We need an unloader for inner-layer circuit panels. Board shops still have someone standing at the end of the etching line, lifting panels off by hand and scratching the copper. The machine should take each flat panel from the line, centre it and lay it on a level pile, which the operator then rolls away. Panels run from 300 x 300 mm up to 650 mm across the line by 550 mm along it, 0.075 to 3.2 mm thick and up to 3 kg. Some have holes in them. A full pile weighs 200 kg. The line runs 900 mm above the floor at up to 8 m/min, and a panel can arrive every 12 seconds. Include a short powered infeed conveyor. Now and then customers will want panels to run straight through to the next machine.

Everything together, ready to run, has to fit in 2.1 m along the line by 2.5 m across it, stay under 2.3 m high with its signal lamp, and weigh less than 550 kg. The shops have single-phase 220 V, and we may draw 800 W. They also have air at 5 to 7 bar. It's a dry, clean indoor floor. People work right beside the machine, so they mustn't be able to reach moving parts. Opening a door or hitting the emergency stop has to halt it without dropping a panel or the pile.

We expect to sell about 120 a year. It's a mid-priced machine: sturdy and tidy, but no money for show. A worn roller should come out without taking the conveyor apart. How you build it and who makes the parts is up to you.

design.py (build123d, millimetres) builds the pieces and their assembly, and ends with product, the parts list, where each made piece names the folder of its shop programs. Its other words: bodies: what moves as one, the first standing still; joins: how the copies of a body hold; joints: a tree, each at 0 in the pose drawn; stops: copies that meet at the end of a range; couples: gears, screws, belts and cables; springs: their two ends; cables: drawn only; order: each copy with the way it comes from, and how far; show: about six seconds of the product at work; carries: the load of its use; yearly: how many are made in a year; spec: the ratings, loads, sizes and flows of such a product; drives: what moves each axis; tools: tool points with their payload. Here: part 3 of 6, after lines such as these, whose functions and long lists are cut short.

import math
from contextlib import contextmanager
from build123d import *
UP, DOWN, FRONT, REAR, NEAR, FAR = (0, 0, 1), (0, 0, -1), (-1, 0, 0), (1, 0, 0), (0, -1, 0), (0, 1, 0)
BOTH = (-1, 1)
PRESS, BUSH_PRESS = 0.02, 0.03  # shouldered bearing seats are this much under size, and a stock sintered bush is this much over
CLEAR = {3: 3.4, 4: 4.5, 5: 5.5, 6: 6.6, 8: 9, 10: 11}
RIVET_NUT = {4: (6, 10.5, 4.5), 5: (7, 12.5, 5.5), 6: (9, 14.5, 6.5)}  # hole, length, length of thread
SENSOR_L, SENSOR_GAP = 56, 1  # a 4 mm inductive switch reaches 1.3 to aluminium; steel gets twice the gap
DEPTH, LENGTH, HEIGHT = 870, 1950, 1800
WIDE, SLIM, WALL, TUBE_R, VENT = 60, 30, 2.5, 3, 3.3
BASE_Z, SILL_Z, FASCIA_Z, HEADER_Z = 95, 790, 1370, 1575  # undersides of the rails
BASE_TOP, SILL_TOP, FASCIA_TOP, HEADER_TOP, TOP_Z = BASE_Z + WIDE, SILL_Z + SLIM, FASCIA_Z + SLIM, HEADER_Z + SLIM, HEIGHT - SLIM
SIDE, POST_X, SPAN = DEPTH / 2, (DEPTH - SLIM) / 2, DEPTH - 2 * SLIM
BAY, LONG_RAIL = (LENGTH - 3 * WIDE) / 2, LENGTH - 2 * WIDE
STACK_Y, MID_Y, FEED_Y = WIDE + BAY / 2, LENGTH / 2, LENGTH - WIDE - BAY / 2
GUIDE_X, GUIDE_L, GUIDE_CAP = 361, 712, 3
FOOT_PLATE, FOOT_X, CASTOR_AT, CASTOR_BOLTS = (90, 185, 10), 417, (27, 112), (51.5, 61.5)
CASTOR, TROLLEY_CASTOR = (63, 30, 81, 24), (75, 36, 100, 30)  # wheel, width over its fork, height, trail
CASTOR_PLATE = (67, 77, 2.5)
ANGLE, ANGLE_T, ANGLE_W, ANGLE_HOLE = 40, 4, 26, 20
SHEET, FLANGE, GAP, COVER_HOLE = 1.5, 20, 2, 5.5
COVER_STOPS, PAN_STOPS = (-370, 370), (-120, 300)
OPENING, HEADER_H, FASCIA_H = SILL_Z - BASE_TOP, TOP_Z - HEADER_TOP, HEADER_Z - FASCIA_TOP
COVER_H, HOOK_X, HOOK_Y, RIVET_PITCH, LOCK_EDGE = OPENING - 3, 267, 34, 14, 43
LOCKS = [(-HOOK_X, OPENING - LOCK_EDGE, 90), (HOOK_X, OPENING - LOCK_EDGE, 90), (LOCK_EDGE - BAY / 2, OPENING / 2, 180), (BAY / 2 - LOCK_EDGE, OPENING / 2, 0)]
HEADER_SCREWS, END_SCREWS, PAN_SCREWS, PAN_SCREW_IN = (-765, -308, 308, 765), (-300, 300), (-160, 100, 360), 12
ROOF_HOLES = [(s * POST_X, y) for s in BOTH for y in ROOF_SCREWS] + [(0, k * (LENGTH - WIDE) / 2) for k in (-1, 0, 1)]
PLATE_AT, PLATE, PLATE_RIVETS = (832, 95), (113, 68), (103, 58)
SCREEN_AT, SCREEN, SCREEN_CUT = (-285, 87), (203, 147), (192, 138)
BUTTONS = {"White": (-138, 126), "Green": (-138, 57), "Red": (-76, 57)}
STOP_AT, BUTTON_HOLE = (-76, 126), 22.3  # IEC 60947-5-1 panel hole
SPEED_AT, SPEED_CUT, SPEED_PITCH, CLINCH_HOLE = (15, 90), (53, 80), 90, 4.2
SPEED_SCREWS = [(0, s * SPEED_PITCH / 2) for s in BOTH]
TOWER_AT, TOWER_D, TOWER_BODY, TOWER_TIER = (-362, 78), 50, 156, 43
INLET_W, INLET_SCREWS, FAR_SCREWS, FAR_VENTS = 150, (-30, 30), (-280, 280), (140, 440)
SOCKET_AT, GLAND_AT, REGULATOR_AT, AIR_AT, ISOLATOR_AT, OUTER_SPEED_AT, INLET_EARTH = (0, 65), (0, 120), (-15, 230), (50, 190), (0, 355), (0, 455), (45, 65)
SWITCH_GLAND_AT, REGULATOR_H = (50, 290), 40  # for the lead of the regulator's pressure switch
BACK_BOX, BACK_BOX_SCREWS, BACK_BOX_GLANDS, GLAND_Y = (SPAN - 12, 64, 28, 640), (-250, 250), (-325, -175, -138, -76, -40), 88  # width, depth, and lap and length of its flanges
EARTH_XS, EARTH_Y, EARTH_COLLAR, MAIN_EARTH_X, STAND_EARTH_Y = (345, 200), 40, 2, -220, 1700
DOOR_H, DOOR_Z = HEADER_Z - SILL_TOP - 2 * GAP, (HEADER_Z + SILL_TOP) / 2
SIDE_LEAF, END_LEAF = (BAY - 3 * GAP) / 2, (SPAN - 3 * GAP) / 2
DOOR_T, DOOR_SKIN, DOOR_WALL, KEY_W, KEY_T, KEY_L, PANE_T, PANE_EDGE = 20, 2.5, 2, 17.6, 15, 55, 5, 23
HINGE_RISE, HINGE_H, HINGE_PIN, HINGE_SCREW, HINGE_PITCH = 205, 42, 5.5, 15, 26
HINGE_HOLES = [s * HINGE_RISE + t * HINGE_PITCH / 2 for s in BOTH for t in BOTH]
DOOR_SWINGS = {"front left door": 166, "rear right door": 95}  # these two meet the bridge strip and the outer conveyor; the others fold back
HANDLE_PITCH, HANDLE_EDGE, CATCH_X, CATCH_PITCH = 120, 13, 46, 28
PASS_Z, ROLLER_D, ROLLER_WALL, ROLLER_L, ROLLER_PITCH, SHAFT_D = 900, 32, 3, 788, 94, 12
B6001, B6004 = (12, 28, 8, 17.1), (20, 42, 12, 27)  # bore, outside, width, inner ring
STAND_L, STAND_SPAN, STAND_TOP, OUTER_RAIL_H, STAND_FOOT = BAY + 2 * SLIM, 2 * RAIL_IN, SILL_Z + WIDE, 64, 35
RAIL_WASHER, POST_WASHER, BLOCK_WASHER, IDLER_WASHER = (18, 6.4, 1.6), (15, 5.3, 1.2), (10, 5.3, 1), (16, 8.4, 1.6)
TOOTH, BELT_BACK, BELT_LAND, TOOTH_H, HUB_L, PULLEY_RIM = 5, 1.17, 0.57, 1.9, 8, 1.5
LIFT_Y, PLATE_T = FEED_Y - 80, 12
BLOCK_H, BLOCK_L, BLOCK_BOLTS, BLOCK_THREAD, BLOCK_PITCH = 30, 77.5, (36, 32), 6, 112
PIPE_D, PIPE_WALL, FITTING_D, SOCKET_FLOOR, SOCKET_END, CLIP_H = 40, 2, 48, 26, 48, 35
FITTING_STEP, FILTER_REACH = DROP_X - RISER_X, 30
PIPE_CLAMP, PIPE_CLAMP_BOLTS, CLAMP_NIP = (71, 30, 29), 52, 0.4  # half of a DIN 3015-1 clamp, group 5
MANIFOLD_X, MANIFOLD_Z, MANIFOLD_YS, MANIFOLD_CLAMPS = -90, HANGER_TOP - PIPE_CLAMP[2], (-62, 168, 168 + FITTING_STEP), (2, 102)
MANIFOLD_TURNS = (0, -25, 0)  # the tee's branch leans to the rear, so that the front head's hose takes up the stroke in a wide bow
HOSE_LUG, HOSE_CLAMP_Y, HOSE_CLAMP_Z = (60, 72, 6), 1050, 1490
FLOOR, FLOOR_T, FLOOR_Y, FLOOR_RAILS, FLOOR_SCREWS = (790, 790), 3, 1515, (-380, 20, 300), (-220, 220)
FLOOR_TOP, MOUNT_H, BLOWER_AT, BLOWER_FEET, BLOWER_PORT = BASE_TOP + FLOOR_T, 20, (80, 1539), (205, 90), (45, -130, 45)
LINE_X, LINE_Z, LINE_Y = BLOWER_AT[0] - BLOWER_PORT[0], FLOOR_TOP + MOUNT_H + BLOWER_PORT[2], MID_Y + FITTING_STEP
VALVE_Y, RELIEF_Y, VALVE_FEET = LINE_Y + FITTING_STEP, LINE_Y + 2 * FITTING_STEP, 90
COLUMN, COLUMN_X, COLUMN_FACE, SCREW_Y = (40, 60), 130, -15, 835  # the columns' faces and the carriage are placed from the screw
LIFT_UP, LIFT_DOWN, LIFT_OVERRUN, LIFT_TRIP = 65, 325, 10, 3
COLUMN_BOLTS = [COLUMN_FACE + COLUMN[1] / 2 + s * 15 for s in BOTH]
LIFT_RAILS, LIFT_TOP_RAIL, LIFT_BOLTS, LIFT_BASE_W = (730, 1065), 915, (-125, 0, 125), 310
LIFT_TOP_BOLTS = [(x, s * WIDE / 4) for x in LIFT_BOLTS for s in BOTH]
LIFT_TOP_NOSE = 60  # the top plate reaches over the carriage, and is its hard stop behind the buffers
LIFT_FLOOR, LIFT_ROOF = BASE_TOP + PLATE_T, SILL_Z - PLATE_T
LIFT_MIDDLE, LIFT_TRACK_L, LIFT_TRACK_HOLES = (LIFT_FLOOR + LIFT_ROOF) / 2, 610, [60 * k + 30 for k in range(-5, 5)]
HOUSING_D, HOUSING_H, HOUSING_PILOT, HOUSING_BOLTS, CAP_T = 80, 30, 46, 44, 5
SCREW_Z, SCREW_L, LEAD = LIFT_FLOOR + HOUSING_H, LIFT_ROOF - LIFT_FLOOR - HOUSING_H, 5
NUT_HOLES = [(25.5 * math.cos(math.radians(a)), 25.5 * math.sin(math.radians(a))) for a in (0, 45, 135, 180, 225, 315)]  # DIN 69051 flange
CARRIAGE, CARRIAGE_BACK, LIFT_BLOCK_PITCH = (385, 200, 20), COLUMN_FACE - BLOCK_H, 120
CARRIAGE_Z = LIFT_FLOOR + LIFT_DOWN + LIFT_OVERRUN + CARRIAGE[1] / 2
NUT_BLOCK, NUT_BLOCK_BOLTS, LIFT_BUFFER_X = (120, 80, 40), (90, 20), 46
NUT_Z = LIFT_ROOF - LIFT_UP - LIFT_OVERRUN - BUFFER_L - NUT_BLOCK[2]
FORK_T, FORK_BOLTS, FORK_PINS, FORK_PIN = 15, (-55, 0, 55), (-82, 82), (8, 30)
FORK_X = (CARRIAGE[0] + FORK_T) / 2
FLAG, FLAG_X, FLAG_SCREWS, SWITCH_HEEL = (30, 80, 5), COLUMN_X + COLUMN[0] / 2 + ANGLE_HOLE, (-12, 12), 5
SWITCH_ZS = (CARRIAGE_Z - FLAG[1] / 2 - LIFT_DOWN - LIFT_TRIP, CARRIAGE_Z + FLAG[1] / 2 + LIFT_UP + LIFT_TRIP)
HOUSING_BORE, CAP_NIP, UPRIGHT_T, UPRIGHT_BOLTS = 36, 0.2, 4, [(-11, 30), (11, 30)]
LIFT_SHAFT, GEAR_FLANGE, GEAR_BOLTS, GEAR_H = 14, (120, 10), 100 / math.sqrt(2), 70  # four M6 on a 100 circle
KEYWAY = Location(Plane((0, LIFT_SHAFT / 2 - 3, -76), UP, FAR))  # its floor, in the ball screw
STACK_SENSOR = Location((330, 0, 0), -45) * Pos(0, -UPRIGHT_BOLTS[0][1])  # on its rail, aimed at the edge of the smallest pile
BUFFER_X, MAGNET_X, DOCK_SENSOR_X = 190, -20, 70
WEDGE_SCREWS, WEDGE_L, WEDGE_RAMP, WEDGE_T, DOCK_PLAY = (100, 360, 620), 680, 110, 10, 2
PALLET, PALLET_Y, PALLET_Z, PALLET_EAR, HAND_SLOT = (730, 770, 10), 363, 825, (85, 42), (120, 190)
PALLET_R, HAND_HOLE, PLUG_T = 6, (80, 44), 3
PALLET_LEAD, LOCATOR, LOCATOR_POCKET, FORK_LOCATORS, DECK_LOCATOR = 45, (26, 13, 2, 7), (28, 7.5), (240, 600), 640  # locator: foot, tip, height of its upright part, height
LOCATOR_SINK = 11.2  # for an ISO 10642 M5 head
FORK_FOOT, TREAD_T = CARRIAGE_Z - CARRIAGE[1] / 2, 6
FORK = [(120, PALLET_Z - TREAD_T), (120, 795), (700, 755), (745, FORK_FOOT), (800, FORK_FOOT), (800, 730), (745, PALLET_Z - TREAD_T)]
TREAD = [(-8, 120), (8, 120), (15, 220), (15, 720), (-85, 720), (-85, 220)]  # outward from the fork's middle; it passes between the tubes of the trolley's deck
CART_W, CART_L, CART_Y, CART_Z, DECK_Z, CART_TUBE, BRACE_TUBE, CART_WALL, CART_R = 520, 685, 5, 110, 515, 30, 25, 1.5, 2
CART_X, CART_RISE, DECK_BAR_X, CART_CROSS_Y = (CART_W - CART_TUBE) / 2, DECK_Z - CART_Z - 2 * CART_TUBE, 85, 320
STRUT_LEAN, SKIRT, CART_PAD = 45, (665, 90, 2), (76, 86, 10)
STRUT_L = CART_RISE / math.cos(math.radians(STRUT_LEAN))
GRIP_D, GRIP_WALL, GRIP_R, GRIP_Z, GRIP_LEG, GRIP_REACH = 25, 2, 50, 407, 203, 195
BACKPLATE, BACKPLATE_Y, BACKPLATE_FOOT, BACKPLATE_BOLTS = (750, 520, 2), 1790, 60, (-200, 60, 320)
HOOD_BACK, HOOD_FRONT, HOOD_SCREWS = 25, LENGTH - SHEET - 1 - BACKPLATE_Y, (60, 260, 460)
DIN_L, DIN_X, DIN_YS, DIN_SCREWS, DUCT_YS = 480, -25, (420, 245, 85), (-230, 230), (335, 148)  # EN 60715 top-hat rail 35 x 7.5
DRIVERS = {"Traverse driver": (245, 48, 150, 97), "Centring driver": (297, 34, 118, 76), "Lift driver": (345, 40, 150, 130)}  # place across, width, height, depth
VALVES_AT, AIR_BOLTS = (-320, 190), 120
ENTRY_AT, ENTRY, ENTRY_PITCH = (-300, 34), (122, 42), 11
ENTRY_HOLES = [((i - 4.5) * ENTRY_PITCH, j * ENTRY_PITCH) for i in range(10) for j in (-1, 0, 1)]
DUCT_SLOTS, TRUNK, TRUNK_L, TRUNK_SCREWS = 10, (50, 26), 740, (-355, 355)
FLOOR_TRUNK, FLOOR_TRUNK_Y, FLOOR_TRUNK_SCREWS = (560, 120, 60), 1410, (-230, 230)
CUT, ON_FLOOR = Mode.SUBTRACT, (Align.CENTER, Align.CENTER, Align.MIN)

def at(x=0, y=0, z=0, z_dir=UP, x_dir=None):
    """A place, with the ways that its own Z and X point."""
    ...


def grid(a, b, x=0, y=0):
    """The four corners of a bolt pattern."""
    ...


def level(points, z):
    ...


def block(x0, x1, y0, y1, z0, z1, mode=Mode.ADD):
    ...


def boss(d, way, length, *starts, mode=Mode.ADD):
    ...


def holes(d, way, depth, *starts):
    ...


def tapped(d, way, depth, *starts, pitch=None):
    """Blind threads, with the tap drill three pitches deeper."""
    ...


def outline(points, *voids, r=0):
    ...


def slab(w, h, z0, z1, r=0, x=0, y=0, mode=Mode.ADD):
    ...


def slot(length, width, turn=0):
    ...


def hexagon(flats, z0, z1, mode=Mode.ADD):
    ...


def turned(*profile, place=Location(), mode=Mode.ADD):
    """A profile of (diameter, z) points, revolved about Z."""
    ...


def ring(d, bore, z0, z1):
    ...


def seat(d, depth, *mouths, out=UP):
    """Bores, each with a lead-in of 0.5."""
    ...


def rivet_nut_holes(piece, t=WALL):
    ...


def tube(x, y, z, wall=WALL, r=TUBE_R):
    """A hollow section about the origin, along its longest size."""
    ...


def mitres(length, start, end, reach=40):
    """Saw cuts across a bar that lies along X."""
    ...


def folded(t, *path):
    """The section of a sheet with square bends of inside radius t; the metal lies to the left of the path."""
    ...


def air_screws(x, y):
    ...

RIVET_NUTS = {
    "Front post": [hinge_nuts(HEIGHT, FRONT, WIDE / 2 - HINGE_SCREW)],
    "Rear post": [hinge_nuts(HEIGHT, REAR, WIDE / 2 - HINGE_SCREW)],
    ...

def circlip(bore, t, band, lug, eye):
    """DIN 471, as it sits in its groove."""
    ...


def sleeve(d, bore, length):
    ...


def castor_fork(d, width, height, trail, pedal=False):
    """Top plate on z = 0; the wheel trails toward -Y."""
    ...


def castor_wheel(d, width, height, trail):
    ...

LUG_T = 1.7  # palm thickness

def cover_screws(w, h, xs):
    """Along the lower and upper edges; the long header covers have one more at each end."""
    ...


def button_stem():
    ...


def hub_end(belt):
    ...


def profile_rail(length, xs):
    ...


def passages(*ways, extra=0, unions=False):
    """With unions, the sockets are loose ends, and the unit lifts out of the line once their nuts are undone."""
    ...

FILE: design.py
def make_pipe_clamp_half():
    w, length, h = PIPE_CLAMP
    with BuildPart() as half:
        slab(w, length, 0, h - CLAMP_NIP, 4)
        holes(PIPE_D, FAR, length, (0, -length / 2, h))
        holes(CLEAR[6], UP, h, *[(s * PIPE_CLAMP_BOLTS / 2, 0) for s in BOTH])
    return half.part


def make_hose_lug():
    length, h, t = HOSE_LUG
    with BuildPart() as lug:
        slab(h, length, -t, 0, y=MID_Y + WIDE / 2 + length / 2 - HOSE_CLAMP_Y)
        holes(6, DOWN, t, *[(s * PIPE_CLAMP_BOLTS / 2, 0) for s in BOTH])
    return lug.part


def make_pipe_clip():
    with BuildPart() as clip:
        slab(16, 26, 0, CLIP_H - 10, 2)
        boss(PIPE_D + 6, REAR, 16, (-8, 0, CLIP_H))
        holes(PIPE_D, REAR, 16, (-8, 0, CLIP_H))
        slab(20, 60, CLIP_H + 5, 70, mode=CUT)
        holes(CLEAR[5], UP, 6)
        holes(10, UP, 20, (0, 0, 6))
    return clip.part


def make_blower():
    x, y, z = BLOWER_PORT
    axis = at(0, 0, 135, FAR)
    with BuildPart() as blower:
        slab(BLOWER_FEET[0] + 25, BLOWER_FEET[1] + 30, 0, 3, 8)
        turned((0, -135), (110, -135), (124, -125), (124, -80), (112, -80), (112, 30), (220, 30), (246, 45), (246, 90), (226, 108), (186, 108), (160, 90), (50, 90), (50, 108), (0, 108), place=axis)
        rib = Plane.XZ * outline([(22, 86), (121, 86), (125, 86), (125, 93), (115, 112), (22, 106)])
        extrude([(axis * Rot(0, 0, 20 * k + 10) * rib).face() for k in range(18)], 1.5, both=True)
        block(-40, 40, -75, 15, 180, 235)
        for s in BOTH:  # silencers
            block(s * x - 32, s * x + 32, y + 22, 50, 3, z + 31)
            boss(PIPE_D, FAR, 22, (s * x, y, z))
            holes(PIPE_D - 2 * PIPE_WALL, FAR, 150, (s * x, y, z))
        holes(7, UP, 3, *grid(*BLOWER_FEET))
    return blower.part


def make_blower_mount():
    with BuildPart() as mount:
        turned((0, -18), (6, -18), (6, 0), (20, 0), (20, MOUNT_H), (6, MOUNT_H), (6, MOUNT_H + 18), (0, MOUNT_H + 18))
    return mount.part


def make_relief_valve():
    with BuildPart() as valve:
        turned((0, 0), (40, 0), (40, 45), (54, 48), (54, 95), (20, 100), (20, 115), (0, 115))
        passages(NEAR, FAR, unions=True)
    return valve.part


def make_vacuum_filter():
    with BuildPart() as part:
        turned((0, -30), (80, -30), (80, 32), (108, 38), (108, 50), (100, 50), (100, 150), (84, 162), (0, 162))
        passages(NEAR, FAR, extra=FILTER_REACH, unions=True)
    return part.part


def make_release_valve():
    foot = FLOOR_TOP - LINE_Z
    with BuildPart() as valve:
        slab(64, 50, foot, 36, 4)
        slab(VALVE_FEET + 20, 50, foot, foot + 6, 4)
        boss(44, UP, 60, (0, 0, 36))
        passages(NEAR, FAR, unions=True)
        holes(7.5, UP, 6, *[(s * VALVE_FEET / 2, 0, foot) for s in BOTH])
    return valve.part


def make_floor_plate():
    with BuildPart() as plate:
        slab(*FLOOR, 0, FLOOR_T, 5)
        holes(7.5, UP, FLOOR_T, *[(x, y) for x in FLOOR_SCREWS for y in FLOOR_RAILS])
        rivet_nut_holes("Floor plate", FLOOR_T)
    return plate.part


# Stack lift
def column_bolts():
    return [(s * COLUMN_X, y) for s in BOTH for y in COLUMN_BOLTS]


def lift_block_bolts():
    return [p for centre in grid(2 * COLUMN_X, LIFT_BLOCK_PITCH) for p in grid(*BLOCK_BOLTS[::-1], *centre)]


def nut_block_bolts():
    return grid(*NUT_BLOCK_BOLTS, 0, NUT_Z + NUT_BLOCK[2] / 2 - CARRIAGE_Z)


def make_lift_base():
    near, far = (y - SCREW_Y for y in LIFT_RAILS)
    with BuildPart() as plate:
        slab(LIFT_BASE_W, far - near + SLIM, -PLATE_T, 0, 6, y=(near + far) / 2)
        seat(HOUSING_PILOT, PLATE_T, (0, 0, 0))
        holes(CLEAR[10], DOWN, PLATE_T, *column_bolts())
        holes(CLEAR[6], DOWN, PLATE_T, *grid(GEAR_BOLTS, GEAR_BOLTS))
        holes(6, DOWN, PLATE_T, *grid(HOUSING_BOLTS, HOUSING_BOLTS))
        holes(7.5, DOWN, PLATE_T, *[(x, y) for x in LIFT_BOLTS for y in (near, far)])
    return plate.part


def make_lift_top_plate():
    rail = LIFT_TOP_RAIL - SCREW_Y
    near, far = -LIFT_TOP_NOSE, rail + WIDE / 2
    with BuildPart() as plate:
        slab(LIFT_BASE_W, far - near, 0, PLATE_T, 6, y=(near + far) / 2)
        seat(B6004[1] + 0.02, PLATE_T, (0, 0, PLATE_T))  # the top bearing floats
        holes(CLEAR[10], UP, PLATE_T, *column_bolts())
        holes(7.5, UP, PLATE_T, *[(x, rail + y) for x, y in LIFT_TOP_BOLTS])
    return plate.part


def make_lift_column():
    """The rail's face on y = 0."""
    w, depth = COLUMN
    half = LIFT_ROOF - LIFT_MIDDLE
    with BuildPart() as column:
        slab(w, depth, -half, half, y=depth / 2)
        tapped(5, FAR, 13, *[(0, 0, z) for z in LIFT_TRACK_HOLES])
        tapped(6, FRONT, 10, *[(w / 2, SWITCH_HEEL + ANGLE_HOLE, z - LIFT_MIDDLE) for z in SWITCH_ZS])
        for s in BOTH:
            tapped(10, (0, 0, -s), 20, *[(0, y - COLUMN_FACE, s * half) for y in COLUMN_BOLTS])
    return column.part


def make_lift_track():
    return profile_rail(LIFT_TRACK_L, LIFT_TRACK_HOLES)


def make_bearing_housing():
    d, floor, pilot = B6004[1], HOUSING_H - 2 * B6004[2], HOUSING_PILOT - 0.05
    with BuildPart() as housing:
        turned((HOUSING_BORE, -5), (pilot - 1, -5), (pilot, -4.5), (pilot, 0), (HOUSING_D, 0), (HOUSING_D, HOUSING_H - CAP_NIP), (d + 1, HOUSING_H - CAP_NIP), (d, HOUSING_H - CAP_NIP - 0.5), (d, floor), (HOUSING_BORE, floor))
        holes(CLEAR[6], UP, HOUSING_H, *grid(HOUSING_BOLTS, HOUSING_BOLTS))
    return housing.part


def make_bearing_cap():
    with BuildPart() as cap:
        ring(HOUSING_D, HOUSING_BORE, 0, CAP_T)
        holes(CLEAR[6], UP, CAP_T, *grid(HOUSING_BOLTS, HOUSING_BOLTS))
    return cap.part


def make_screw_bearing_outer():
    return sleeve(B6004[1], B6004[3] + 0.1, B6004[2])


def make_screw_bearing_inner():
    return sleeve(B6004[3], B6004[0], B6004[2])


def make_screw_lock_nut():
    with BuildPart() as part:
        hexagon(30, -24, -14)
        holes(20, DOWN, 24)
        ring(26, 20.1, -14, 0)
    return part.part


PARALLEL_KEY_B = 5  # width
PARALLEL_KEY_H = 5  # height
PARALLEL_KEY_L = 20  # length over the round ends
PARALLEL_KEY_CHAMFER = 0.3  # chamfer of the long edges

def make_screw_key():
    with BuildPart() as key:
        with BuildSketch():
            SlotOverall(PARALLEL_KEY_L, PARALLEL_KEY_B)
        extrude(amount=PARALLEL_KEY_H)
        chamfer(key.faces().sort_by(Axis.Z)[0].edges() + key.faces().sort_by(Axis.Z)[-1].edges(), PARALLEL_KEY_CHAMFER)
    return key.part


def make_ball_screw():
    with BuildPart() as screw:
        turned((0, -97), (LIFT_SHAFT - 1, -97), (LIFT_SHAFT, -96.5), (LIFT_SHAFT, -53), (20, -53), (20, 0), (25, 0), (25, SCREW_L), (20, SCREW_L), (20, SCREW_L + 15.5), (19, SCREW_L + 16), (0, SCREW_L + 16))
        turned((19, 0), (21, 0), (21, 1.3), (19, 1.3), place=Pos(0, 0, SCREW_L + B6004[2]), mode=CUT)
        extrude(KEYWAY * slot(PARALLEL_KEY_L, PARALLEL_KEY_B - PRESS), PARALLEL_KEY_H, dir=FAR, mode=CUT)
    return screw.part


def make_screw_circlip():
    return circlip(19, 1.2, 2.6, 4, 2)


def make_ball_nut():
    with BuildPart() as part:
        turned((25, -10), (62, -10), (62, 0), (40, 0), (40, 41), (25, 41))
        slab(70, 48, -10, 41, mode=Mode.INTERSECT)
        holes(CLEAR[6], DOWN, 10, *NUT_HOLES)
    return part.part


def make_lift_carriage():
    """The face on the rail blocks is z = 0."""
    w, h, t = CARRIAGE
    with BuildPart() as plate:
        slab(w, h, 0, t)
        holes(CLEAR[5], UP, t, *lift_block_bolts(), *[(FLAG_X, y) for y in FLAG_SCREWS])
        holes(CLEAR[8], UP, t, *nut_block_bolts())
        for s in BOTH:
            tapped(10, (-s, 0, 0), 23, *[(s * w / 2, y, t / 2) for y in FORK_BOLTS])
            for y in FORK_PINS:
                turned((0, 0), (FORK_PIN[0], 0), (FORK_PIN[0], 17), (0, 19.4), place=at(s * w / 2, y, t / 2, (-s, 0, 0)), mode=CUT)
    return plate.part


def make_nut_block():
    w, length, h = NUT_BLOCK
    with BuildPart() as part:
        slab(w, length, 0, h, y=CARRIAGE_BACK + length / 2)
        seat(40.1, h, (0, 0, 0), out=DOWN)
        tapped(6, UP, 17, *NUT_HOLES)
        tapped(6, DOWN, 20, *[(s * LIFT_BUFFER_X, 0, h) for s in BOTH])
        tapped(8, FAR, 18, *[(x, CARRIAGE_BACK, z) for x, z in grid(*NUT_BLOCK_BOLTS, 0, h / 2)])
    return part.part


def make_switch_flag():
    with BuildPart() as flag:
        slab(*FLAG[:2], -FLAG[2], 0, 2)
        holes(5, DOWN, FLAG[2], *[(0, y) for y in FLAG_SCREWS])
    return flag.part


def make_lift_fork():
    edge, middle = CARRIAGE_BACK - CARRIAGE[2] / 2, CARRIAGE_Z - PALLET_Z
    with BuildPart() as fork:
        extrude(outline([(y - SCREW_Y, z - PALLET_Z) for y, z in FORK], r=8), FORK_T)
        holes(CLEAR[10], UP, FORK_T, *[(edge, middle + z) for z in FORK_BOLTS])
        seat(FORK_PIN[0], FORK_T, *[(edge, middle + z, FORK_T) for z in FORK_PINS])
    return fork.part


def make_fork_tread():
    with BuildPart() as tread:
        extrude(outline(TREAD, r=5), TREAD_T / 2, both=True)
        holes(5, DOWN, TREAD_T, *[(0, y, TREAD_T / 2) for y in FORK_LOCATORS])
    return tread.part


def locator_cone():
    foot, tip, upright, h = LOCATOR
    turned((0, 0), (foot, 0), (foot, upright), (tip, h), (0, h))


def make_fork_locator():
    h = LOCATOR[3]
    with BuildPart() as locator:
        locator_cone()
        turned((0, 0), (CLEAR[5], 0), (CLEAR[5], h - (LOCATOR_SINK - CLEAR[5]) / 2), (LOCATOR_SINK, h), (0, h), mode=CUT)
    return locator.part


def make_deck_locator():
    with BuildPart() as locator:
        locator_cone()
    return locator.part


def make_stack_sensor_bracket():
    height = PASS_Z - SILL_TOP
    with BuildPart() as bracket:
        extrude(Plane.YZ * folded(UPRIGHT_T, (0, height + 20), (0, 0), (44, 0)), 22, both=True)
        holes(12, FAR, UPRIGHT_T, (0, 0, height))
        holes(CLEAR[6], UP, UPRIGHT_T, *UPRIGHT_BOLTS)
    return bracket.part


def make_pallet():
    w, length, t = PALLET
    x, y, ear, notch = w / 2, length / 2, w / 2 - PALLET_EAR[0], PALLET_EAR[1] - length / 2
    with BuildPart() as pallet:
        extrude(outline([(-x, -y), (-ear, -y), (-ear, notch), (ear, notch), (ear, -y), (x, -y),
                         (x, y - PALLET_LEAD), (x - PALLET_LEAD, y), (PALLET_LEAD - x, y), (-x, y - PALLET_LEAD)], r=PALLET_R), t)
        pockets = [(FORK_X, v) for v in FORK_LOCATORS] + [(CART_X, DECK_LOCATOR)]
        holes(LOCATOR_POCKET[0], UP, LOCATOR_POCKET[1], *[(s * u, v - PALLET_Y) for s in BOTH for u, v in pockets])
        for s in BOTH:
            extrude(Pos(s * HAND_SLOT[0], HAND_SLOT[1]) * slot(*HAND_HOLE), t, mode=CUT)
    return pallet.part


# Trolley and its dock
def cart_tube(length, start=0, end=0, size=CART_TUBE):
    with BuildPart() as part:
        tube(length + 4 * size, size, size, CART_WALL, CART_R)
        mitres(length, start, end)
    return part.part


def make_trolley_end_rail():
    return cart_tube(2 * CART_X, 45, -45)


def make_trolley_side_rail():
    return cart_tube(CART_L - CART_TUBE, 45, -45)


def make_trolley_cross_bar():
    return cart_tube(CART_W - 2 * CART_TUBE)


def make_trolley_post():
    return cart_tube(CART_RISE)


def make_deck_side_rail():
    return cart_tube(CART_L - CART_TUBE / 2 - PLUG_T, 45)


def make_deck_bar():
    return cart_tube(CART_L - CART_TUBE - PLUG_T)


def make_deck_strut():
    return cart_tube(STRUT_L, -STRUT_LEAN, -STRUT_LEAN, BRACE_TUBE)


def make_trolley_skirt():
    with BuildPart() as skirt:
        slab(*SKIRT[:2], 0, SKIRT[2], 4)
    return skirt.part


def make_castor_pad():
    with BuildPart() as pad:
        slab(*CART_PAD[:2], 0, CART_PAD[2], 4)
        holes(8, UP, CART_PAD[2], *grid(*CASTOR_BOLTS))
    return pad.part


def make_trolley_handle():
    side = [(0, 0), (0, GRIP_LEG), (-GRIP_REACH, GRIP_LEG + GRIP_REACH)]
    with BuildPart() as handle:
        with BuildLine() as path:
            FilletPolyline(*[(-CART_X, y, z) for y, z in side], *[(CART_X, y, z) for y, z in side[::-1]], radius=GRIP_R)
        with BuildSketch(Pos(-CART_X, 0)):
            Circle(GRIP_D / 2)
            Circle(GRIP_D / 2 - GRIP_WALL, mode=CUT)
        sweep(path=path.wire())
    return handle.part


def make_tube_plug():
    with BuildPart() as plug:
        slab(CART_TUBE, CART_TUBE, 0, PLUG_T, CART_R)
        slab(CART_TUBE - 2 * CART_WALL, CART_TUBE - 2 * CART_WALL, -12, 0, CART_R - CART_WALL)
        slab(22, 22, -12, 0, 1, mode=CUT)
    return plug.part


def make_handle_cap():
    with BuildPart() as cap:
        boss(GRIP_D - 1, UP, GRIP_WALL)
    return cap.part


def make_braked_castor_fork():
    return castor_fork(*TROLLEY_CASTOR, pedal=True)


def make_trolley_castor_fork():
    return castor_fork(*TROLLEY_CASTOR)


def make_trolley_castor_wheel():
    return castor_wheel(*TROLLEY_CASTOR)


def make_docking_wedge():
    reach, half = GUIDE_X - CART_W / 2 - SKIRT[2] - DOCK_PLAY, WEDGE_L / 2
    side = [(-SLIM / 2, half), (SLIM / 2, half), (reach, half - WEDGE_RAMP)]
    with BuildPart() as wedge:
        extrude(outline(side + [(x, -y) for x, y in side[::-1]], r=6), WEDGE_T)
        holes(7.5, UP, WEDGE_T, *[(0, y - WEDGE_SCREWS[1]) for y in WEDGE_SCREWS])
    return wedge.part


def make_trolley_latch_magnet():
    with BuildPart() as magnet:
        turned((0, -16), (6, -16), (6, 0), (30, 0), (30, 22), (0, 22))
    return magnet.part


def make_latch_plate():
    with BuildPart() as plate:
        slab(2 * DOCK_SENSOR_X + 30, 24, 0, 3, 3)
    return plate.part


# Control box
def make_backplate():
    w, h, t = BACKPLATE
    with BuildPart() as plate:
        extrude(Plane.YZ * folded(t, (h, 0), (0, 0), (0, -BACKPLATE_FOOT)), w / 2 - 2 * t, both=True)
        extrude(Pos(0, h / 2 + t) * (Plane.XZ * folded(t, (w / 2, -FLANGE), (w / 2, 0), (-w / 2, 0), (-w / 2, -FLANGE))), h / 2 - t, both=True)
        rivet_nut_holes("Backplate", t)
        slab(*ENTRY, -t, 0, 2, *ENTRY_AT, CUT)
        holes(7.5, FAR, t, *[(x, 0, 20 - BACKPLATE_FOOT) for x in BACKPLATE_BOLTS])
    return plate.part


def make_control_hood():
    """Roof and both sides of the control box, in one sheet without a hole on top."""
    w, h = BACKPLATE[0], BACKPLATE[1] + SHEET
    with BuildPart() as hood:
        extrude(Pos(0, 0, -HOOD_BACK) * folded(SHEET, (-w / 2, 0), (-w / 2, h), (w / 2, h), (w / 2, 0)), HOOD_BACK + HOOD_FRONT, dir=UP)
        for s in BOTH:
            holes(COVER_HOLE, (s, 0, 0), SHEET, *[(s * w / 2, y, -PAN_SCREW_IN) for y in HOOD_SCREWS])
    return hood.part


def make_entry_grommet():
    w, h = ENTRY
    with BuildPart() as plate:
        slab(w + 8, h + 8, 0, 3, 4)
        slab(w, h, -5, 0, 2)
        holes(9, DOWN, 8, *level(ENTRY_HOLES, 3))
    return plate.part


def make_din_rail():
    half = [(13.5, 0), (13.5, 6.5), (17.5, 6.5), (17.5, 7.5), (12.5, 7.5), (12.5, 1)]
    with BuildPart() as rail:
        extrude(Plane.YZ * outline(half + [(-y, z) for y, z in half[::-1]]), DIN_L / 2, both=True)
        holes(CLEAR[4], UP, 1, *[(x, 0) for x in DIN_SCREWS])
    return rail.part


def duct(length, w, h, screws, slots=0):
    with BuildPart() as part:
        slab(length, w, 0, h)
        slab(length, w - 3, 1.5, h - 1.5, mode=CUT)
        if slots:
            with Locations((0, 0, 3)), GridLocations(DUCT_SLOTS, 0, slots, 1):
                Box(6, w, h - 6, align=ON_FLOOR, mode=CUT)
        holes(CLEAR[4], UP, 2, *[(x, 0) for x in screws])
        holes(10, DOWN, 2, *[(x, 0, h) for x in screws])
    return part.part


def make_wiring_duct():
    return duct(DIN_L, 30, 50, DIN_SCREWS, DIN_L // DUCT_SLOTS - 1)


def make_cable_trunk():
    return duct(TRUNK_L, *TRUNK, TRUNK_SCREWS)


def make_floor_trunk():
    return duct(*FLOOR_TRUNK, FLOOR_TRUNK_SCREWS)


def din_module(w, h, depth, poles):
    """A case that clips on the rail, with a row of screw terminals on each shoulder."""
    with BuildPart() as module:
        slab(w, h, 4, depth - 18)
        slab(w, h - 36, depth - 18, depth)
        slab(w, 33.6, 4, 6.5, mode=CUT)
        slab(w, 35, 6.5, 7.5, mode=CUT)
        holes(4.5, DOWN, 4, *[((k + 0.5) * w / poles - w / 2, s * (h / 2 - 9), depth - 18) for k in range(poles) for s in BOTH])
    return module.part


def driver(x, w, h, depth):
    with BuildPart() as case:
        slab(w, h, 0, 3, 2)
        slab(w, h - 26, 3, depth)
        for z in range(12, depth - 8, 10):  # cooling fins
            block(w / 2 - 10, w / 2, -h / 2, h / 2, z, z + 6, CUT)
        slab(12, h - 50, depth, depth + 12, x=-6)
        holes(CLEAR[4], UP, 3, *[(0, s * (h / 2 - 6)) for s in BOTH])
    return case.part


def make_traverse_driver():
    return driver(*DRIVERS["Traverse driver"])


def make_centring_driver():
    return driver(*DRIVERS["Centring driver"])


def make_lift_driver():
    return driver(*DRIVERS["Lift driver"])


def air_bracket():
    slab(44, AIR_BOLTS + 14, 0, 3, 3)
    holes(CLEAR[4], UP, 3, *air_screws(0, 0))


def make_air_regulator():
    with BuildPart() as unit:
        air_bracket()
        block(-28, 28, 0, REGULATOR_H, 3, 62)
        turned((0, -50), (20, -50), (36, -40), (36, 44), (28, 44), (28, 52), (0, 52), place=at(0, 0, 40, FAR))
        boss(38, UP, 16, (0, 20, 62))
    return unit.part


def make_air_valve():
    with BuildPart() as unit:
        air_bracket()
        slab(44, 60, 3, 28, 2)
        slab(22, 104, 28, 62, 2)
    return unit.part


def make_mains_isolator():
    with BuildPart() as switch:
        button_stem()
        slab(64, 64, 0, 8, 5)
        boss(50, UP, 12, (0, 0, 8))
        slab(12, 48, 20, 36, 3)
    return switch.part


def make_bulkhead():
    with BuildPart() as part:
        turned((0, -10), (20, -10), (20, 0), (22, 0), (22, 18), (15, 24), (0, 24))
        hexagon(24, 0, 6)
        holes(9.2, UP, 34, (0, 0, -10))
    return part.part


def make_conveyor_socket():
    """With its plug screwed home."""
    with BuildPart() as socket:
        turned((0, -14), (20, -14), (20, 0), (27, 0), (27, 4), (22, 4), (22, 10), (30, 10), (30, 26), (24, 28), (24, 50), (14, 62), (0, 62))
    return socket.part


# Fitting: where each copy stands, which body carries it, what joins it and how it goes in.
PLACES, BODIES, JOINS, ORDER, JOINTS, COUPLES, STOPS, SPRINGS = {}, {"frame": []}, [], [], [], [], [], []
RIVETED, BONDS = {}, []
NOW = {"datum": Location(), "body": "frame", "steps": ORDER}


@contextmanager
def setting(**changes):
    before = dict(NOW)
    NOW.update(changes)
    yield
    NOW.update(before)


def datum(place):
    """Places and ways inside are given from this place."""
    return setting(datum=NOW["datum"] * place)


def on(body):
    return setting(body=body)


def point(*p):
    return [round(v, 4) for v in (NOW["datum"] * Pos(*p)).position]


def heading(way):
    return [round(v, 4) for v in (NOW["datum"] * Pos(*way)).position - NOW["datum"].position]


def wall(x, y, z, out):
    """A datum on an upright face: X across, Y up, Z outward."""
    return at(x, y, z, out, (-out[1], out[0], 0))


def step(names, way=UP, travel=60, path=None, **more):
    move = {} if "in_place" in more else {"path": [heading(p) for p in path]} if path else {"from": heading(way), "travel": travel}
    NOW["steps"].append({"put": list(names), **move, **more})


@contextmanager
def bench(name, *move, **more):
    """What is fitted inside is built aside, and goes in as one."""
    steps = []
    with setting(steps=steps):
        yield
    NOW["steps"].append({"group": name, "steps": steps})
    step(["@" + name], *move, **more)


def place(piece, *places):
    first = len(PLACES.setdefault(piece, []))
    PLACES[piece] += [NOW["datum"] * p for p in places]
    names = [f"{piece}-{first + k + 1}" for k in range(len(places))]
    BODIES.setdefault(NOW["body"], []).extend(names)
    return names


def join(how, names, others):
    JOINS.extend([a, b, how] for a in names for b in others)


def fit(piece, places=Location(), way=UP, travel=60, **more):
    """Places copies and puts them in one step; weld=, glue=, press= and the like name what they are joined to."""
    names = place(piece, *(places if isinstance(places, list) else [places]))
    for how in ("weld", "glue", "press", "crimp", "clamp", "snap", "rests"):
        join(how, names, more.pop(how, []))
    step(names, way, travel, **more)
    return names


def screws(piece, out, *heads, travel=0, lock=False):
    """Screws whose heads bear at these points and face out; with a travel of their own they go in one by one. Those that move or shake get thread locker."""
    name = piece + ", thread lock" if lock or NOW["body"] != "frame" else piece
    for batch in [[p] for p in heads] if travel else [heads]:
        fit(name, [at(*p, z_dir=out) for p in batch], out, travel or float(piece.rpartition("x")[2]) + 2)


def set_rivet_nuts():
    """In every copy that is in place and still lacks them; they go in after the coat."""
    for piece, rows in RIVET_NUTS.items():
        for k, spot in list(enumerate(PLACES.get(piece, []), 1))[RIVETED.get(piece, 0):]:
            with setting(datum=spot):
                for d, out, mouths in rows:
                    fit(f"Rivet nut M{d}", [at(*p, z_dir=out) for p in mouths], out, RIVET_NUT[d][1] + 2, crimp=[f"{piece}-{k}"])  # upset behind the wall
            RIVETED[piece] = k


def joint(name, kind, origin, axis, parent="frame", **more):
    JOINTS.append({"name": name, "type": kind, "on": parent, "moves": name, "at": point(*origin), "axis": heading(axis), **more})
    return on(name)


def copies(piece, shape):
    return [p * shape for p in PLACES[piece]]


LOWER_BAYS = [wall(s * SIDE, y, BASE_TOP, (s, 0, 0)) for s in BOTH for y in (STACK_Y, FEED_Y)]
HEADERS = [wall(s * SIDE, MID_Y, HEADER_TOP, (s, 0, 0)) for s in BOTH]
FAR_BAY, INLET_BAY, FAR_HEADER = wall(-INLET_W / 2, LENGTH, BASE_TOP, FAR), wall((SPAN - INLET_W) / 2, LENGTH, BASE_TOP, FAR), wall(0, LENGTH, HEADER_TOP, FAR)
FASCIA, END_HEADER = wall(0, 0, FASCIA_TOP, NEAR), wall(0, 0, HEADER_TOP, NEAR)
ROOF = at(0, MID_Y + WIDE / 2, HEIGHT + SHEET)
HOSE_CLAMP = at(-SPAN / 2, HOSE_CLAMP_Y, HOSE_CLAMP_Z, REAR, DOWN)
MANIFOLD_PORTS = [at(MANIFOLD_X, y, MANIFOLD_Z) * Rot(Y=turn) for y, turn in zip(MANIFOLD_YS, MANIFOLD_TURNS)]
MAIN_EARTH, STAND_EARTH = at(MAIN_EARTH_X, LENGTH - SLIM, BASE_TOP - SLIM / 2, NEAR, UP), at(SLIM - STAND_L / 2, STAND_EARTH_Y - FEED_Y, BASE_TOP - SLIM / 2, REAR, UP)
INLET_STUD = at(*INLET_EARTH, -SHEET, DOWN, NEAR)
FEET = [(WIDE / 2, 1), (MID_Y, -1), (LENGTH - WIDE / 2, -1)]  # each with the side that its castor is on


def weld_tabs(opening, h, xs, lower, upper, depth=SHEET):
    with datum(opening):
        if lower:
            fit("Cover tab", [at(x, 0, -depth) for x in xs], weld=lower)
        fit("Cover tab", [at(x, h, -depth, UP, FRONT) for x in xs], weld=upper)


def earth_points(rail):
    """In an opening whose lower rail is so deep: the stud behind that rail and the stud on the cover, toward the machine's middle."""
    s = -1 if Vector(heading(REAR)).dot(Vector(0, MID_Y) - Vector(point(0, 0, 0))) < 0 else 1
    return at(s * EARTH_XS[0], -SLIM / 2, -rail, DOWN, FAR), at(s * EARTH_XS[1], EARTH_Y, -SHEET, DOWN, FAR)


def weld_stud(spot, holder):
    with datum(spot):
        fit("Earth stud", at(), weld=holder)


def weld_rail_stud(opening, holder, rail=SLIM):
    with datum(opening):
        weld_stud(earth_points(rail)[0], holder)


def fit_earth_rings():
    """On every stud that is in place and still bare."""
    for spot in PLACES["Earth stud"][len(PLACES.get("Earth ring", [])):]:
        with setting(datum=spot):
            fit("Earth ring", at(z=EARTH_COLLAR), UP, 60)
            fit("Earth nut", at(z=EARTH_COLLAR + LUG_T, x_dir=FAR), UP, 60)


@contextmanager
def cover(piece, *move, rail=SLIM, spot=Location(), **more):
    """A cover with its earth lead; what is fitted inside goes on with it."""
    on_rail, on_cover = earth_points(rail)
    BONDS.append((NOW["datum"], on_rail, on_cover))
    with bench(f"{piece.lower()} {len(PLACES.get(piece, [])) + 1}", *move, **more):
        weld_stud(on_cover, fit(piece, spot))
        fit_earth_rings()
        yield


def weld_frame():
    """Each long side is MIG welded flat; the cross rails then join the two, with gauge bars in the door openings."""
    sides = {}

    def weld_side(s):
        x, along, out = s * POST_X, (0, s, 0), (s, 0, 0)
        near = fit("Rear post" if s > 0 else "Front post", at(x, WIDE / 2, (HEIGHT + BASE_Z) / 2), out)
        base = fit("Base rail", at(x, STACK_Y, BASE_Z + WIDE / 2, UP, along), out, weld=near)
        sill = fit("Door sill", at(x, STACK_Y, SILL_Z + SLIM / 2, UP, along), out, weld=near)
        middle = fit("Rear middle post" if s > 0 else "Front middle post", at(x, MID_Y, (HEADER_Z + BASE_Z) / 2), out, weld=base + sill)
        base += fit("Base rail", at(x, FEED_Y, BASE_Z + WIDE / 2, UP, along), out, weld=middle)
        sill += fit("Conveyor sill", at(x, FEED_Y, SILL_Z + SLIM / 2, UP, along), out, weld=middle)
        header = fit("Header rail", at(x, MID_Y, HEADER_Z + SLIM / 2, UP, along), out, weld=near + middle)
        top = fit("Top rail", at(x, MID_Y, TOP_Z + SLIM / 2, UP, along), out, weld=near)
        far = fit("Rear far post" if s > 0 else "Far post", at(x, LENGTH - WIDE / 2, (HEIGHT + BASE_Z) / 2), out, weld=base[1:] + sill[1:] + header + top)
        plates = [fit("Foot plate", at(s * FOOT_X, y, BASE_Z - FOOT_PLATE[2] / 2, (0, 0, -s * way), (-s, 0, 0)), DOWN, weld=leg) for (y, way), leg in zip(FEET, (near, middle, far))]
        for plate, rail in zip(plates, (base[:1], base[:1], base[1:])):
            join("weld", plate, rail)
        for k in (0, 1):
            weld_tabs(LOWER_BAYS[s + 1 + k], OPENING, COVER_STOPS, [base[k]], [sill[k]], FLANGE)
            weld_rail_stud(LOWER_BAYS[s + 1 + k], [base[k]])
        weld_tabs(HEADERS[s > 0], HEADER_H, HEADER_SCREWS, header, top)
        with datum(HEADERS[s > 0]):
            for t, leg in ((-s, near), (s, far)):
                fit("Cover tab", at(t * LONG_RAIL / 2, HEADER_H / 2, -SHEET, UP, (0, t, 0)), weld=leg)
        weld_rail_stud(HEADERS[s > 0], header)
        sides[s] = {"near": near, "far": far, "stack base": base[:1], "feed base": base[1:], "sill": sill[:1], "top": top, "plate": plates[0]}

    weld_side(-1)
    fit("Hose lug", HOSE_CLAMP, REAR, weld=["Front middle post-1"])
    rails = [("Top cross rail", at(0, WIDE / 2, TOP_Z + SLIM / 2), "near"), ("Beam rail", at(0, WIDE / 2, HEADER_Z + SLIM / 2), "near"),
             ("Fascia rail", at(0, WIDE / 2, FASCIA_Z + SLIM / 2), "near"), ("Top cross rail", at(0, MID_Y, TOP_Z + SLIM / 2), "top"),
             ("Top cross rail", at(0, LENGTH - WIDE / 2, TOP_Z + SLIM / 2), "far"), ("Beam rail", at(0, LENGTH - WIDE / 2, HEADER_Z + SLIM / 2, UP, FRONT), "far"),
             ("Far sill", at(0, LENGTH - SLIM / 2, SILL_Z + SLIM / 2, UP, FRONT), "far"), ("Far base rail", at(0, LENGTH - SLIM / 2, BASE_Z + WIDE / 2), "far"),
             ("Dock rail", at(0, LIFT_RAILS[0], BASE_Z + WIDE / 2), "stack base"), ("Lift rail", at(0, LIFT_RAILS[1], BASE_Z + WIDE / 2), "feed base"),
             ("Lift top rail", at(0, LIFT_TOP_RAIL, SILL_Z + SLIM / 2), "sill"), *[("Floor rail", at(0, FLOOR_Y + y, BASE_TOP - SLIM / 2), "feed base") for y in FLOOR_RAILS]]
    crossing = [(fit(piece, spot, REAR, weld=sides[-1][mate]), mate) for piece, spot, mate in rails]
    with bench("rear side", REAR):
        weld_side(1)
    for rail, mate in crossing:
        join("weld", rail, sides[1][mate])
    for s in BOTH:
        guide = fit("Docking guide", at(s * GUIDE_X, GUIDE_CAP + GUIDE_L / 2, BASE_Z + WIDE / 2), NEAR, 800, weld=sides[s]["plate"] + ["Dock rail-1"])
        fit("Guide cap", wall(s * GUIDE_X, GUIDE_CAP, BASE_Z + WIDE / 2, NEAR), NEAR, weld=guide)
    for opening, xs in ((FAR_BAY, FAR_SCREWS), (INLET_BAY, INLET_SCREWS)):
        weld_tabs(opening, OPENING, xs, ["Far base rail-1"], ["Far sill-1"])
    weld_tabs(FAR_HEADER, HEADER_H, END_SCREWS, ["Beam rail-2"], ["Top cross rail-3"])
    weld_tabs(FASCIA, FASCIA_H, PAN_STOPS, None, ["Beam rail-1"], FLANGE)
    weld_tabs(END_HEADER, HEADER_H, PAN_STOPS, None, ["Top cross rail-1"], FLANGE)
    for opening, holder, rail in ((FAR_BAY, "Far base rail-1", SLIM), (FAR_HEADER, "Beam rail-2", WIDE), (FASCIA, "Fascia rail-1", WIDE), (END_HEADER, "Beam rail-1", WIDE),
                                  (ROOF, "Top cross rail-2", SLIM + SHEET)):
        weld_rail_stud(opening, [holder], rail)
    weld_stud(MAIN_EARTH, ["Far base rail-1"])


def fit_foot(x, y):
    with bench(f"foot {len(PLACES.get('Levelling foot', [])) + 1}", DOWN):
        step(place("Levelling foot", at(x, y)) + place("Foot pad", at(x, y)))
        fit("Foot nut", at(x, y, BASE_Z - FOOT_PLATE[2], DOWN))


def fit_feet():
    for s in BOTH:
        for y, way in FEET:
            fit_foot(s * FOOT_X, y)
            with datum(at(s * (FOOT_X - CASTOR_AT[0]), y + way * CASTOR_AT[1], BASE_Z - FOOT_PLATE[2], UP, REAR if s < 0 < way else FRONT)):
                step(place("Castor fork", at()) + place("Castor wheel", at()), DOWN)
                screws("Cap screw M8x12", DOWN, *level(grid(*CASTOR_BOLTS), -CASTOR_PLATE[2]), travel=14, lock=True)


def fit_lower_cover(opening):
    """Hooked over the base rail, swung up against the tabs and locked."""
    with datum(opening):
        with cover("Lower cover", (0, 0.2, 1), 100, turn={"at": point(0, 0, 0), "axis": heading(REAR), "angle": 25}):
            fit("Cover hook", [at(s * HOOK_X) for s in BOTH], DOWN)
            screws("Rivet 3x3", UP, *[(s * HOOK_X + t * RIVET_PITCH / 2, HOOK_Y) for s in BOTH for t in BOTH])
        locks = [Location((x, y, 0), turn) for x, y, turn in LOCKS]
        fit("Cam lock barrel", locks)
        fit("Cam lock nut", [p * at(0, 0, -SHEET, DOWN) for p in locks], DOWN, 35)
        for spot in locks:
            fit("Cam lock tongue", spot, DOWN, 12)


def fit_flat_cover(piece, opening, w, h, xs, rail=SLIM, fittings=None):
    with datum(opening):
        with cover(piece, rail=rail):
            if fittings:
                fittings()
        screws("Button screw M4x8", UP, *cover_screws(w, h, xs))


def fit_rating_plate():
    fit("Rating plate", at(*PLATE_AT))
    screws("Rivet 3x3", UP, *level(grid(*PLATE_RIVETS, *PLATE_AT), SHEET))


def fit_speed_controller(spot, sheet):
    with datum(at(*spot)):
        fit("Controller nut", [at(*p, -SHEET, DOWN) for p in SPEED_SCREWS], DOWN, press=sheet)
        fit("Speed controller", at(), UP, 110)
        screws("Button screw M3x8", UP, *level(SPEED_SCREWS, 3))


def fit_through(piece, spot, lock="Panel nut"):
    """A unit through a sheet, with its ring nut behind."""
    with datum(spot):
        fit(piece)
        fit(lock, at(0, 0, -SHEET, DOWN), DOWN)


def fit_operator_controls():
    fit_speed_controller(SPEED_AT, ["Fascia-1"])
    step(place("Touch screen", at(*SCREEN_AT)) + place("Screen glass", at(*SCREEN_AT)))
    fit("Screen clamp", at(*SCREEN_AT), DOWN)
    fit("Legend holder", [at(*p) for p in BUTTONS.values()])
    for colour, p in BUTTONS.items():
        step(place("Push button", at(*p, 2)) + place(colour + " cap", at(*p, 2)))
    fit("Stop guard", at(*STOP_AT))
    fit("Emergency stop", at(*STOP_AT, 2), UP, 100)
    fit("Button nut", [at(*p, -SHEET, DOWN) for p in (*BUTTONS.values(), STOP_AT)], DOWN)


def fit_covers():
    for piece, opening in (("End header", END_HEADER), ("Fascia", FASCIA)):
        with datum(opening):
            with cover(piece, UP, 110, rail=WIDE):
                if opening is FASCIA:
                    fit_operator_controls()
            screws("Button screw M4x12", FAR, *[(x, SHEET, -PAN_SCREW_IN) for x in PAN_SCREWS], travel=130)
    with datum(wall(0, WIDE, FASCIA_TOP, FAR)):
        with bench("fascia back", path=[(0, 0, 40), (0, -300, 0), (0, 0, -400)]):
            fit("Fascia back")
            for x in BACK_BOX_GLANDS:
                fit_through("Cable gland", at(-x, FASCIA_H + SHEET, GLAND_Y - WIDE, FAR))
        screws("Button screw M4x12", UP, *[(x, y, SHEET) for x in BACK_BOX_SCREWS for y in (-SLIM / 2, FASCIA_H + SLIM / 2)])
    with datum(ROOF), cover("Roof", rail=SLIM + SHEET, spot=at(0, -WIDE / 2, -SHEET)), datum(at(TOWER_AT[0], TOWER_AT[1] - MID_Y - WIDE / 2)):
        tower = place("Tower light", at())
        for k, colour in enumerate(("Green", "Amber", "Red")):
            tower += place(colour + " lens", at(z=TOWER_BODY + k * TOWER_TIER)) + place("Tower disc", at(z=TOWER_BODY + (k + 1) * TOWER_TIER - 2))
        step(tower)
        fit("Panel nut", at(0, 0, -SHEET, DOWN), DOWN)
    screws("Button screw M4x12", UP, *[(x, MID_Y + y, HEIGHT + SHEET) for x, y in ROOF_HOLES])
    fit_flat_cover("Front header cover", HEADERS[0], LONG_RAIL, HEADER_H, HEADER_SCREWS, fittings=fit_rating_plate)
    fit_flat_cover("Rear header cover", HEADERS[1], LONG_RAIL, HEADER_H, HEADER_SCREWS)
    fit_flat_cover("Far header cover", FAR_HEADER, SPAN, HEADER_H, END_SCREWS, WIDE)


def fit_door(name, kind, leaf, down):
    """One leaf, from its hinge line; down is the side of the sill along Y. The corner keys are bonded with epoxy."""
    x0, x1, mid, y = GAP / 2, GAP / 2 + leaf, (GAP + leaf) / 2, DOOR_H / 2
    key_z, catch_x = -DOOR_SKIN - KEY_T, leaf + GAP - CATCH_X

    def keyed_stile(piece, x, inward):
        stile = fit(piece, at(x, 0, 0, UP, (0, -inward, 0)))
        set_rivet_nuts()
        turns = (0, -90) if inward > 0 else (90, 180)
        return [fit("Corner key", Location((x + inward * DOOR_WALL, s * (y - DOOR_WALL), key_z), turn), (0, s, 0), glue=stile) for s, turn in zip(BOTH, turns)]

    with joint(name, "hinge", (0, 0, HINGE_PIN), NEAR, range=[0, DOOR_SWINGS.get(name, 179)]), bench(name):
        keys = keyed_stile("Hinge stile", x0, 1)
        rails = [fit(kind + " door rail", at(mid, s * y, 0, UP, (-s, 0, 0)), REAR, glue=key) for s, key in zip(BOTH, keys)]
        fit(kind + " pane", at(mid, 0, -DOOR_SKIN - PANE_T), REAR, leaf, glue=rails[0] + rails[1])  # bedded in silicone
        with bench(name + " stile", REAR):
            for key, rail in zip(keyed_stile("Handle stile", x1, -1), rails):
                join("glue", key, rail)
        fit("Door handle", at(x1 - HANDLE_EDGE))
        screws("Cap screw M5x12", DOWN, *[(x1 - HANDLE_EDGE, s * HANDLE_PITCH / 2, -DOOR_SKIN) for s in BOTH], travel=35)
        fit("Door strike", at(catch_x, down * (y - 10), -DOOR_T), DOWN, glue=rails[down > 0])
    for s in BOTH:
        with on(name):
            moving = place("Hinge door leaf", at(0, s * HINGE_RISE))
        step(place("Hinge frame leaf", at(0, s * HINGE_RISE)) + moving)
    for body, side in (("frame", -1), (name, 1)):
        with on(body):
            screws("Countersunk screw M5x20", UP, *[(side * (HINGE_SCREW + GAP / 2), z, 5) for z in HINGE_HOLES], lock=True)


def fit_catch(name, kind, leaf, down):
    with datum(at(leaf + GAP - CATCH_X, down * (DOOR_H / 2 + GAP + SLIM / 2), -SLIM, UP, (-down, 0, 0))):
        fit("Door catch", at(), DOWN, 20)
        screws("Button screw M4x16", DOWN, *[(s * CATCH_PITCH / 2, 0, -3) for s in BOTH])


def at_each_door(fitting):
    for name, opening, kind, leaf in (("front", wall(-SIDE, STACK_Y, DOOR_Z, FRONT), "Side", SIDE_LEAF), ("rear", wall(SIDE, STACK_Y, DOOR_Z, REAR), "Side", SIDE_LEAF),
                                      ("far", wall(0, LENGTH, DOOR_Z, FAR), "End", END_LEAF)):
        for hand, s in (("left", -1), ("right", 1)):
            with datum(opening * at(s * (leaf + GAP), 0, 0, UP, (-s, 0, 0))):
                fitting(f"{name} {hand} door", kind, leaf, s)


def unit(fixed, moving, body, spot, way=UP, travel=60):
    """The fixed and the moving part of a bought unit, in one step."""
    with on(body):
        inner = place(moving, spot)
    outer = place(fixed, spot)
    step(outer + inner, way, travel)
    return outer + inner

def lock_pulley(spot, belt, shaft, flat=0):
    """Two set screws; the first bears on the shaft's flat, if it has one."""
    with datum(spot):
        screws("Set screw M5x6", REAR, (shaft / 2 - flat + 6, 0, HUB_L / 2 - hub_end(belt)))
        screws("Set screw M5x6", NEAR, (0, -shaft / 2 - 6, HUB_L / 2 - hub_end(belt)))


def fit_pulley(piece, spot, belt, shaft, way, flat=0):
    fit(piece, spot, way, 45)
    lock_pulley(spot, belt, shaft, flat)


def fit_sensor(piece, spot, nut_z, behind=True):
    """Screwed through its holder and locked; its face is at the spot."""
    with datum(spot):
        fit(piece, at(), DOWN, 55)
        fit("Sensor nut", at(0, 0, nut_z, DOWN if behind else UP), DOWN if behind else UP, 60)


def fit_lift_column(s):
    """With its profile rail; the rear one carries both limit switches, which see the carriage's steel flag 7 before the stops."""
    with datum(at(s * COLUMN_X, COLUMN_FACE)), bench("rear column" if s > 0 else "front column"):
        fit("Lift column", at(z=LIFT_MIDDLE))
        with on("stack lift"):
            blocks = place("Lift block", *[at(0, 0, CARRIAGE_Z + t * LIFT_BLOCK_PITCH / 2, NEAR, UP) for t in BOTH])
        step(place("Lift track", at(0, 0, LIFT_MIDDLE, NEAR, UP)) + blocks, NEAR)
        heads = [at(0, -9, LIFT_MIDDLE + z, NEAR) for z in LIFT_TRACK_HOLES]
        fit("Cap screw M5x20, thread lock", heads[:5], NEAR, 40)
        fit("Cap screw M5x20, thread lock", heads[5:], NEAR, 40, aside={name: [0, 0, -LIFT_DOWN] for name in blocks})
        for z in SWITCH_ZS if s > 0 else ():
            with datum(at(COLUMN[0] / 2, SWITCH_HEEL, z, REAR, DOWN)):
                fit("Sensor bracket")
                screws("Cap screw M6x12", UP, (0, ANGLE_HOLE, ANGLE_T), lock=True)
                face = FLAG[2] + 2 * SENSOR_GAP - BLOCK_H - SWITCH_HEEL
                fit_sensor("Limit switch", at(0, face, ANGLE_HOLE, NEAR), face, False)


def fit_lift_carriage():
    """A full pile loads each rail block with 3.9 kN; two spring pins take the moment at each fork's root."""
    t, half = CARRIAGE[2], CARRIAGE[0] / 2
    with datum(wall(0, CARRIAGE_BACK, CARRIAGE_Z, NEAR)):
        with bench("lift carriage"):
            plate = fit("Lift carriage")
            fit("Switch flag", at(FLAG_X), DOWN)
            screws("Cap screw M5x25", UP, *[(FLAG_X, y, t) for y in FLAG_SCREWS])
        screws("Cap screw M5x25", UP, *level(lift_block_bolts(), t))
        screws("Cap screw M8x35", UP, *level(nut_block_bolts(), t))
    for s in BOTH:
        out, face, edge = (s, 0, 0), s * (half + FORK_T), CARRIAGE_BACK - t / 2
        with bench("rear fork" if s > 0 else "front fork", out):
            fork = fit("Lift fork", at(s * FORK_X - FORK_T / 2, 0, PALLET_Z, REAR))
            fit("Fork tread", at(s * FORK_X, -SCREW_Y, PALLET_Z - TREAD_T / 2, (0, 0, s), out), weld=fork)
        fit("Fork pin", [at(face, edge, CARRIAGE_Z + z, out) for z in FORK_PINS], out, press=fork + plate)
        screws("Cap screw M10x35", out, *[(face, edge, CARRIAGE_Z + z) for z in FORK_BOLTS])
        cones = [(s * FORK_X, y - SCREW_Y) for y in FORK_LOCATORS]
        fit("Fork locator", [at(*p, PALLET_Z) for p in cones])
        screws("Countersunk screw M5x12", UP, *level(cones, PALLET_Z + LOCATOR[3]))


def fit_stack_lift():
    lowest, highest = -LIFT_DOWN - LIFT_OVERRUN, LIFT_UP + LIFT_OVERRUN
    with datum(at(0, SCREW_Y)):
        with bench("stack lift", path=[(0, -64, 0), (0, 0, 60), (0, -1100, 0)]):
            fit("Lift base", at(z=LIFT_FLOOR))
            with bench("ball screw", UP, 100):
                with joint("lift screw", "hinge", (0, 0, SCREW_Z), UP):
                    screw = place("Ball screw", at(z=SCREW_Z))
                with joint("stack lift", "slide", (COLUMN_X, COLUMN_FACE - 12, CARRIAGE_Z), UP, range=[lowest, highest]):
                    step(screw + place("Ball nut", at(z=NUT_Z)))
                fit("Bearing cap", at(z=SCREW_Z), DOWN, 110)
                for k in (1, 2):
                    unit("Thrust bearing outer", "Thrust bearing inner", "lift screw", at(z=SCREW_Z - k * B6004[2]), DOWN, 100)
                fit("Bearing housing", at(z=LIFT_FLOOR), DOWN, 100)
                with on("lift screw"):
                    fit("Screw lock nut", at(z=SCREW_Z - 2 * B6004[2]), DOWN, 80)
                    fit("Screw key", at(z=SCREW_Z) * KEYWAY, FAR, press=screw)
            screws("Cap screw M6x45", UP, *level(grid(HOUSING_BOLTS, HOUSING_BOLTS), SCREW_Z + CAP_T))
            with on("stack lift"):
                fit("Nut block", at(z=NUT_Z), UP, 180)
                screws("Cap screw M6x25", DOWN, *level(NUT_HOLES, NUT_Z - 10))
                buffers = fit("Rubber buffer", [at(s * LIFT_BUFFER_X, 0, NUT_Z + NUT_BLOCK[2]) for s in BOTH])
            for s in BOTH:
                fit_lift_column(s)
            screws("Cap screw M10x30", DOWN, *level(column_bolts(), BASE_TOP), lock=True)
            with on("stack lift"):
                fit_lift_carriage()
            fit("Lift top plate", at(z=LIFT_ROOF))
            screws("Cap screw M10x30", UP, *level(column_bolts(), SILL_Z), lock=True)
            join("press", unit("Top bearing outer", "Top bearing inner", "lift screw", at(z=LIFT_ROOF))[1:], screw)
            with on("lift screw"):
                fit("Screw circlip", at(z=LIFT_ROOF + B6004[2]), snap=screw)
        screws("Cap screw M6x30", UP, *[(x, y - SCREW_Y, LIFT_FLOOR) for x in LIFT_BOLTS for y in LIFT_RAILS], lock=True)
        screws("Cap screw M6x30", DOWN, *[(x, LIFT_TOP_RAIL - SCREW_Y + y, LIFT_ROOF) for x, y in LIFT_TOP_BOLTS], lock=True)
        # The hollow shaft is keyed straight on the screw, so no belt stands between the brake and the pile.
        with on("lift screw"):
            hub = place("Lift motor shaft", at(z=BASE_TOP))
        step(place("Lift motor", at(z=BASE_TOP)) + hub, path=[(0, 0, -58), (260, 0, 0), (0, 0, 200), (0, -1100, 0)])
        screws("Cap screw M6x20", UP, *level(grid(GEAR_BOLTS, GEAR_BOLTS), LIFT_FLOOR), travel=100, lock=True)
    COUPLES.append({"follows": "lift screw", "drive": "stack lift", "ratio": -360 / LEAD, "between": ["Ball screw-1", "Ball nut-1"], "unit": True})
    STOPS.append({"joint": "stack lift", "at": lowest, "between": ["Lift carriage-1", "Lift base-1"]})
    STOPS.append({"joint": "stack lift", "at": highest, "between": [buffers[0], "Lift top plate-1"]})
    with datum(at(0, LIFT_TOP_RAIL, SILL_TOP) * STACK_SENSOR):
        fit("Stack sensor bracket")
        screws("Cap screw M6x20", UP, *level(UPRIGHT_BOLTS, UPRIGHT_T))
        fit_sensor("Stack sensor", at(0, -30, PASS_Z - SILL_TOP, NEAR), -30, False)


def fit_dock():
    face, z = LIFT_RAILS[0] - SLIM / 2, BASE_Z + WIDE / 2
    fit("Rubber buffer", [at(s * BUFFER_X, face, z, NEAR) for s in BOTH], NEAR)
    fit("Trolley latch magnet", at(MAGNET_X, face, z, NEAR), NEAR)
    fit_sensor("Limit switch", at(DOCK_SENSOR_X, face - 20, z, NEAR), -20, False)
    for s in BOTH:
        fit("Docking wedge", at(s * GUIDE_X, WEDGE_SCREWS[1], BASE_TOP, UP, (-s, 0, 0)))
        bolts = [(s * GUIDE_X, y) for y in WEDGE_SCREWS]
        fit("Wedge washer", [at(*p, BASE_TOP + WEDGE_T) for p in bolts])
        screws("Cap screw M6x30", UP, *level(bolts, BASE_TOP + WEDGE_T + RAIL_WASHER[2]), lock=True)
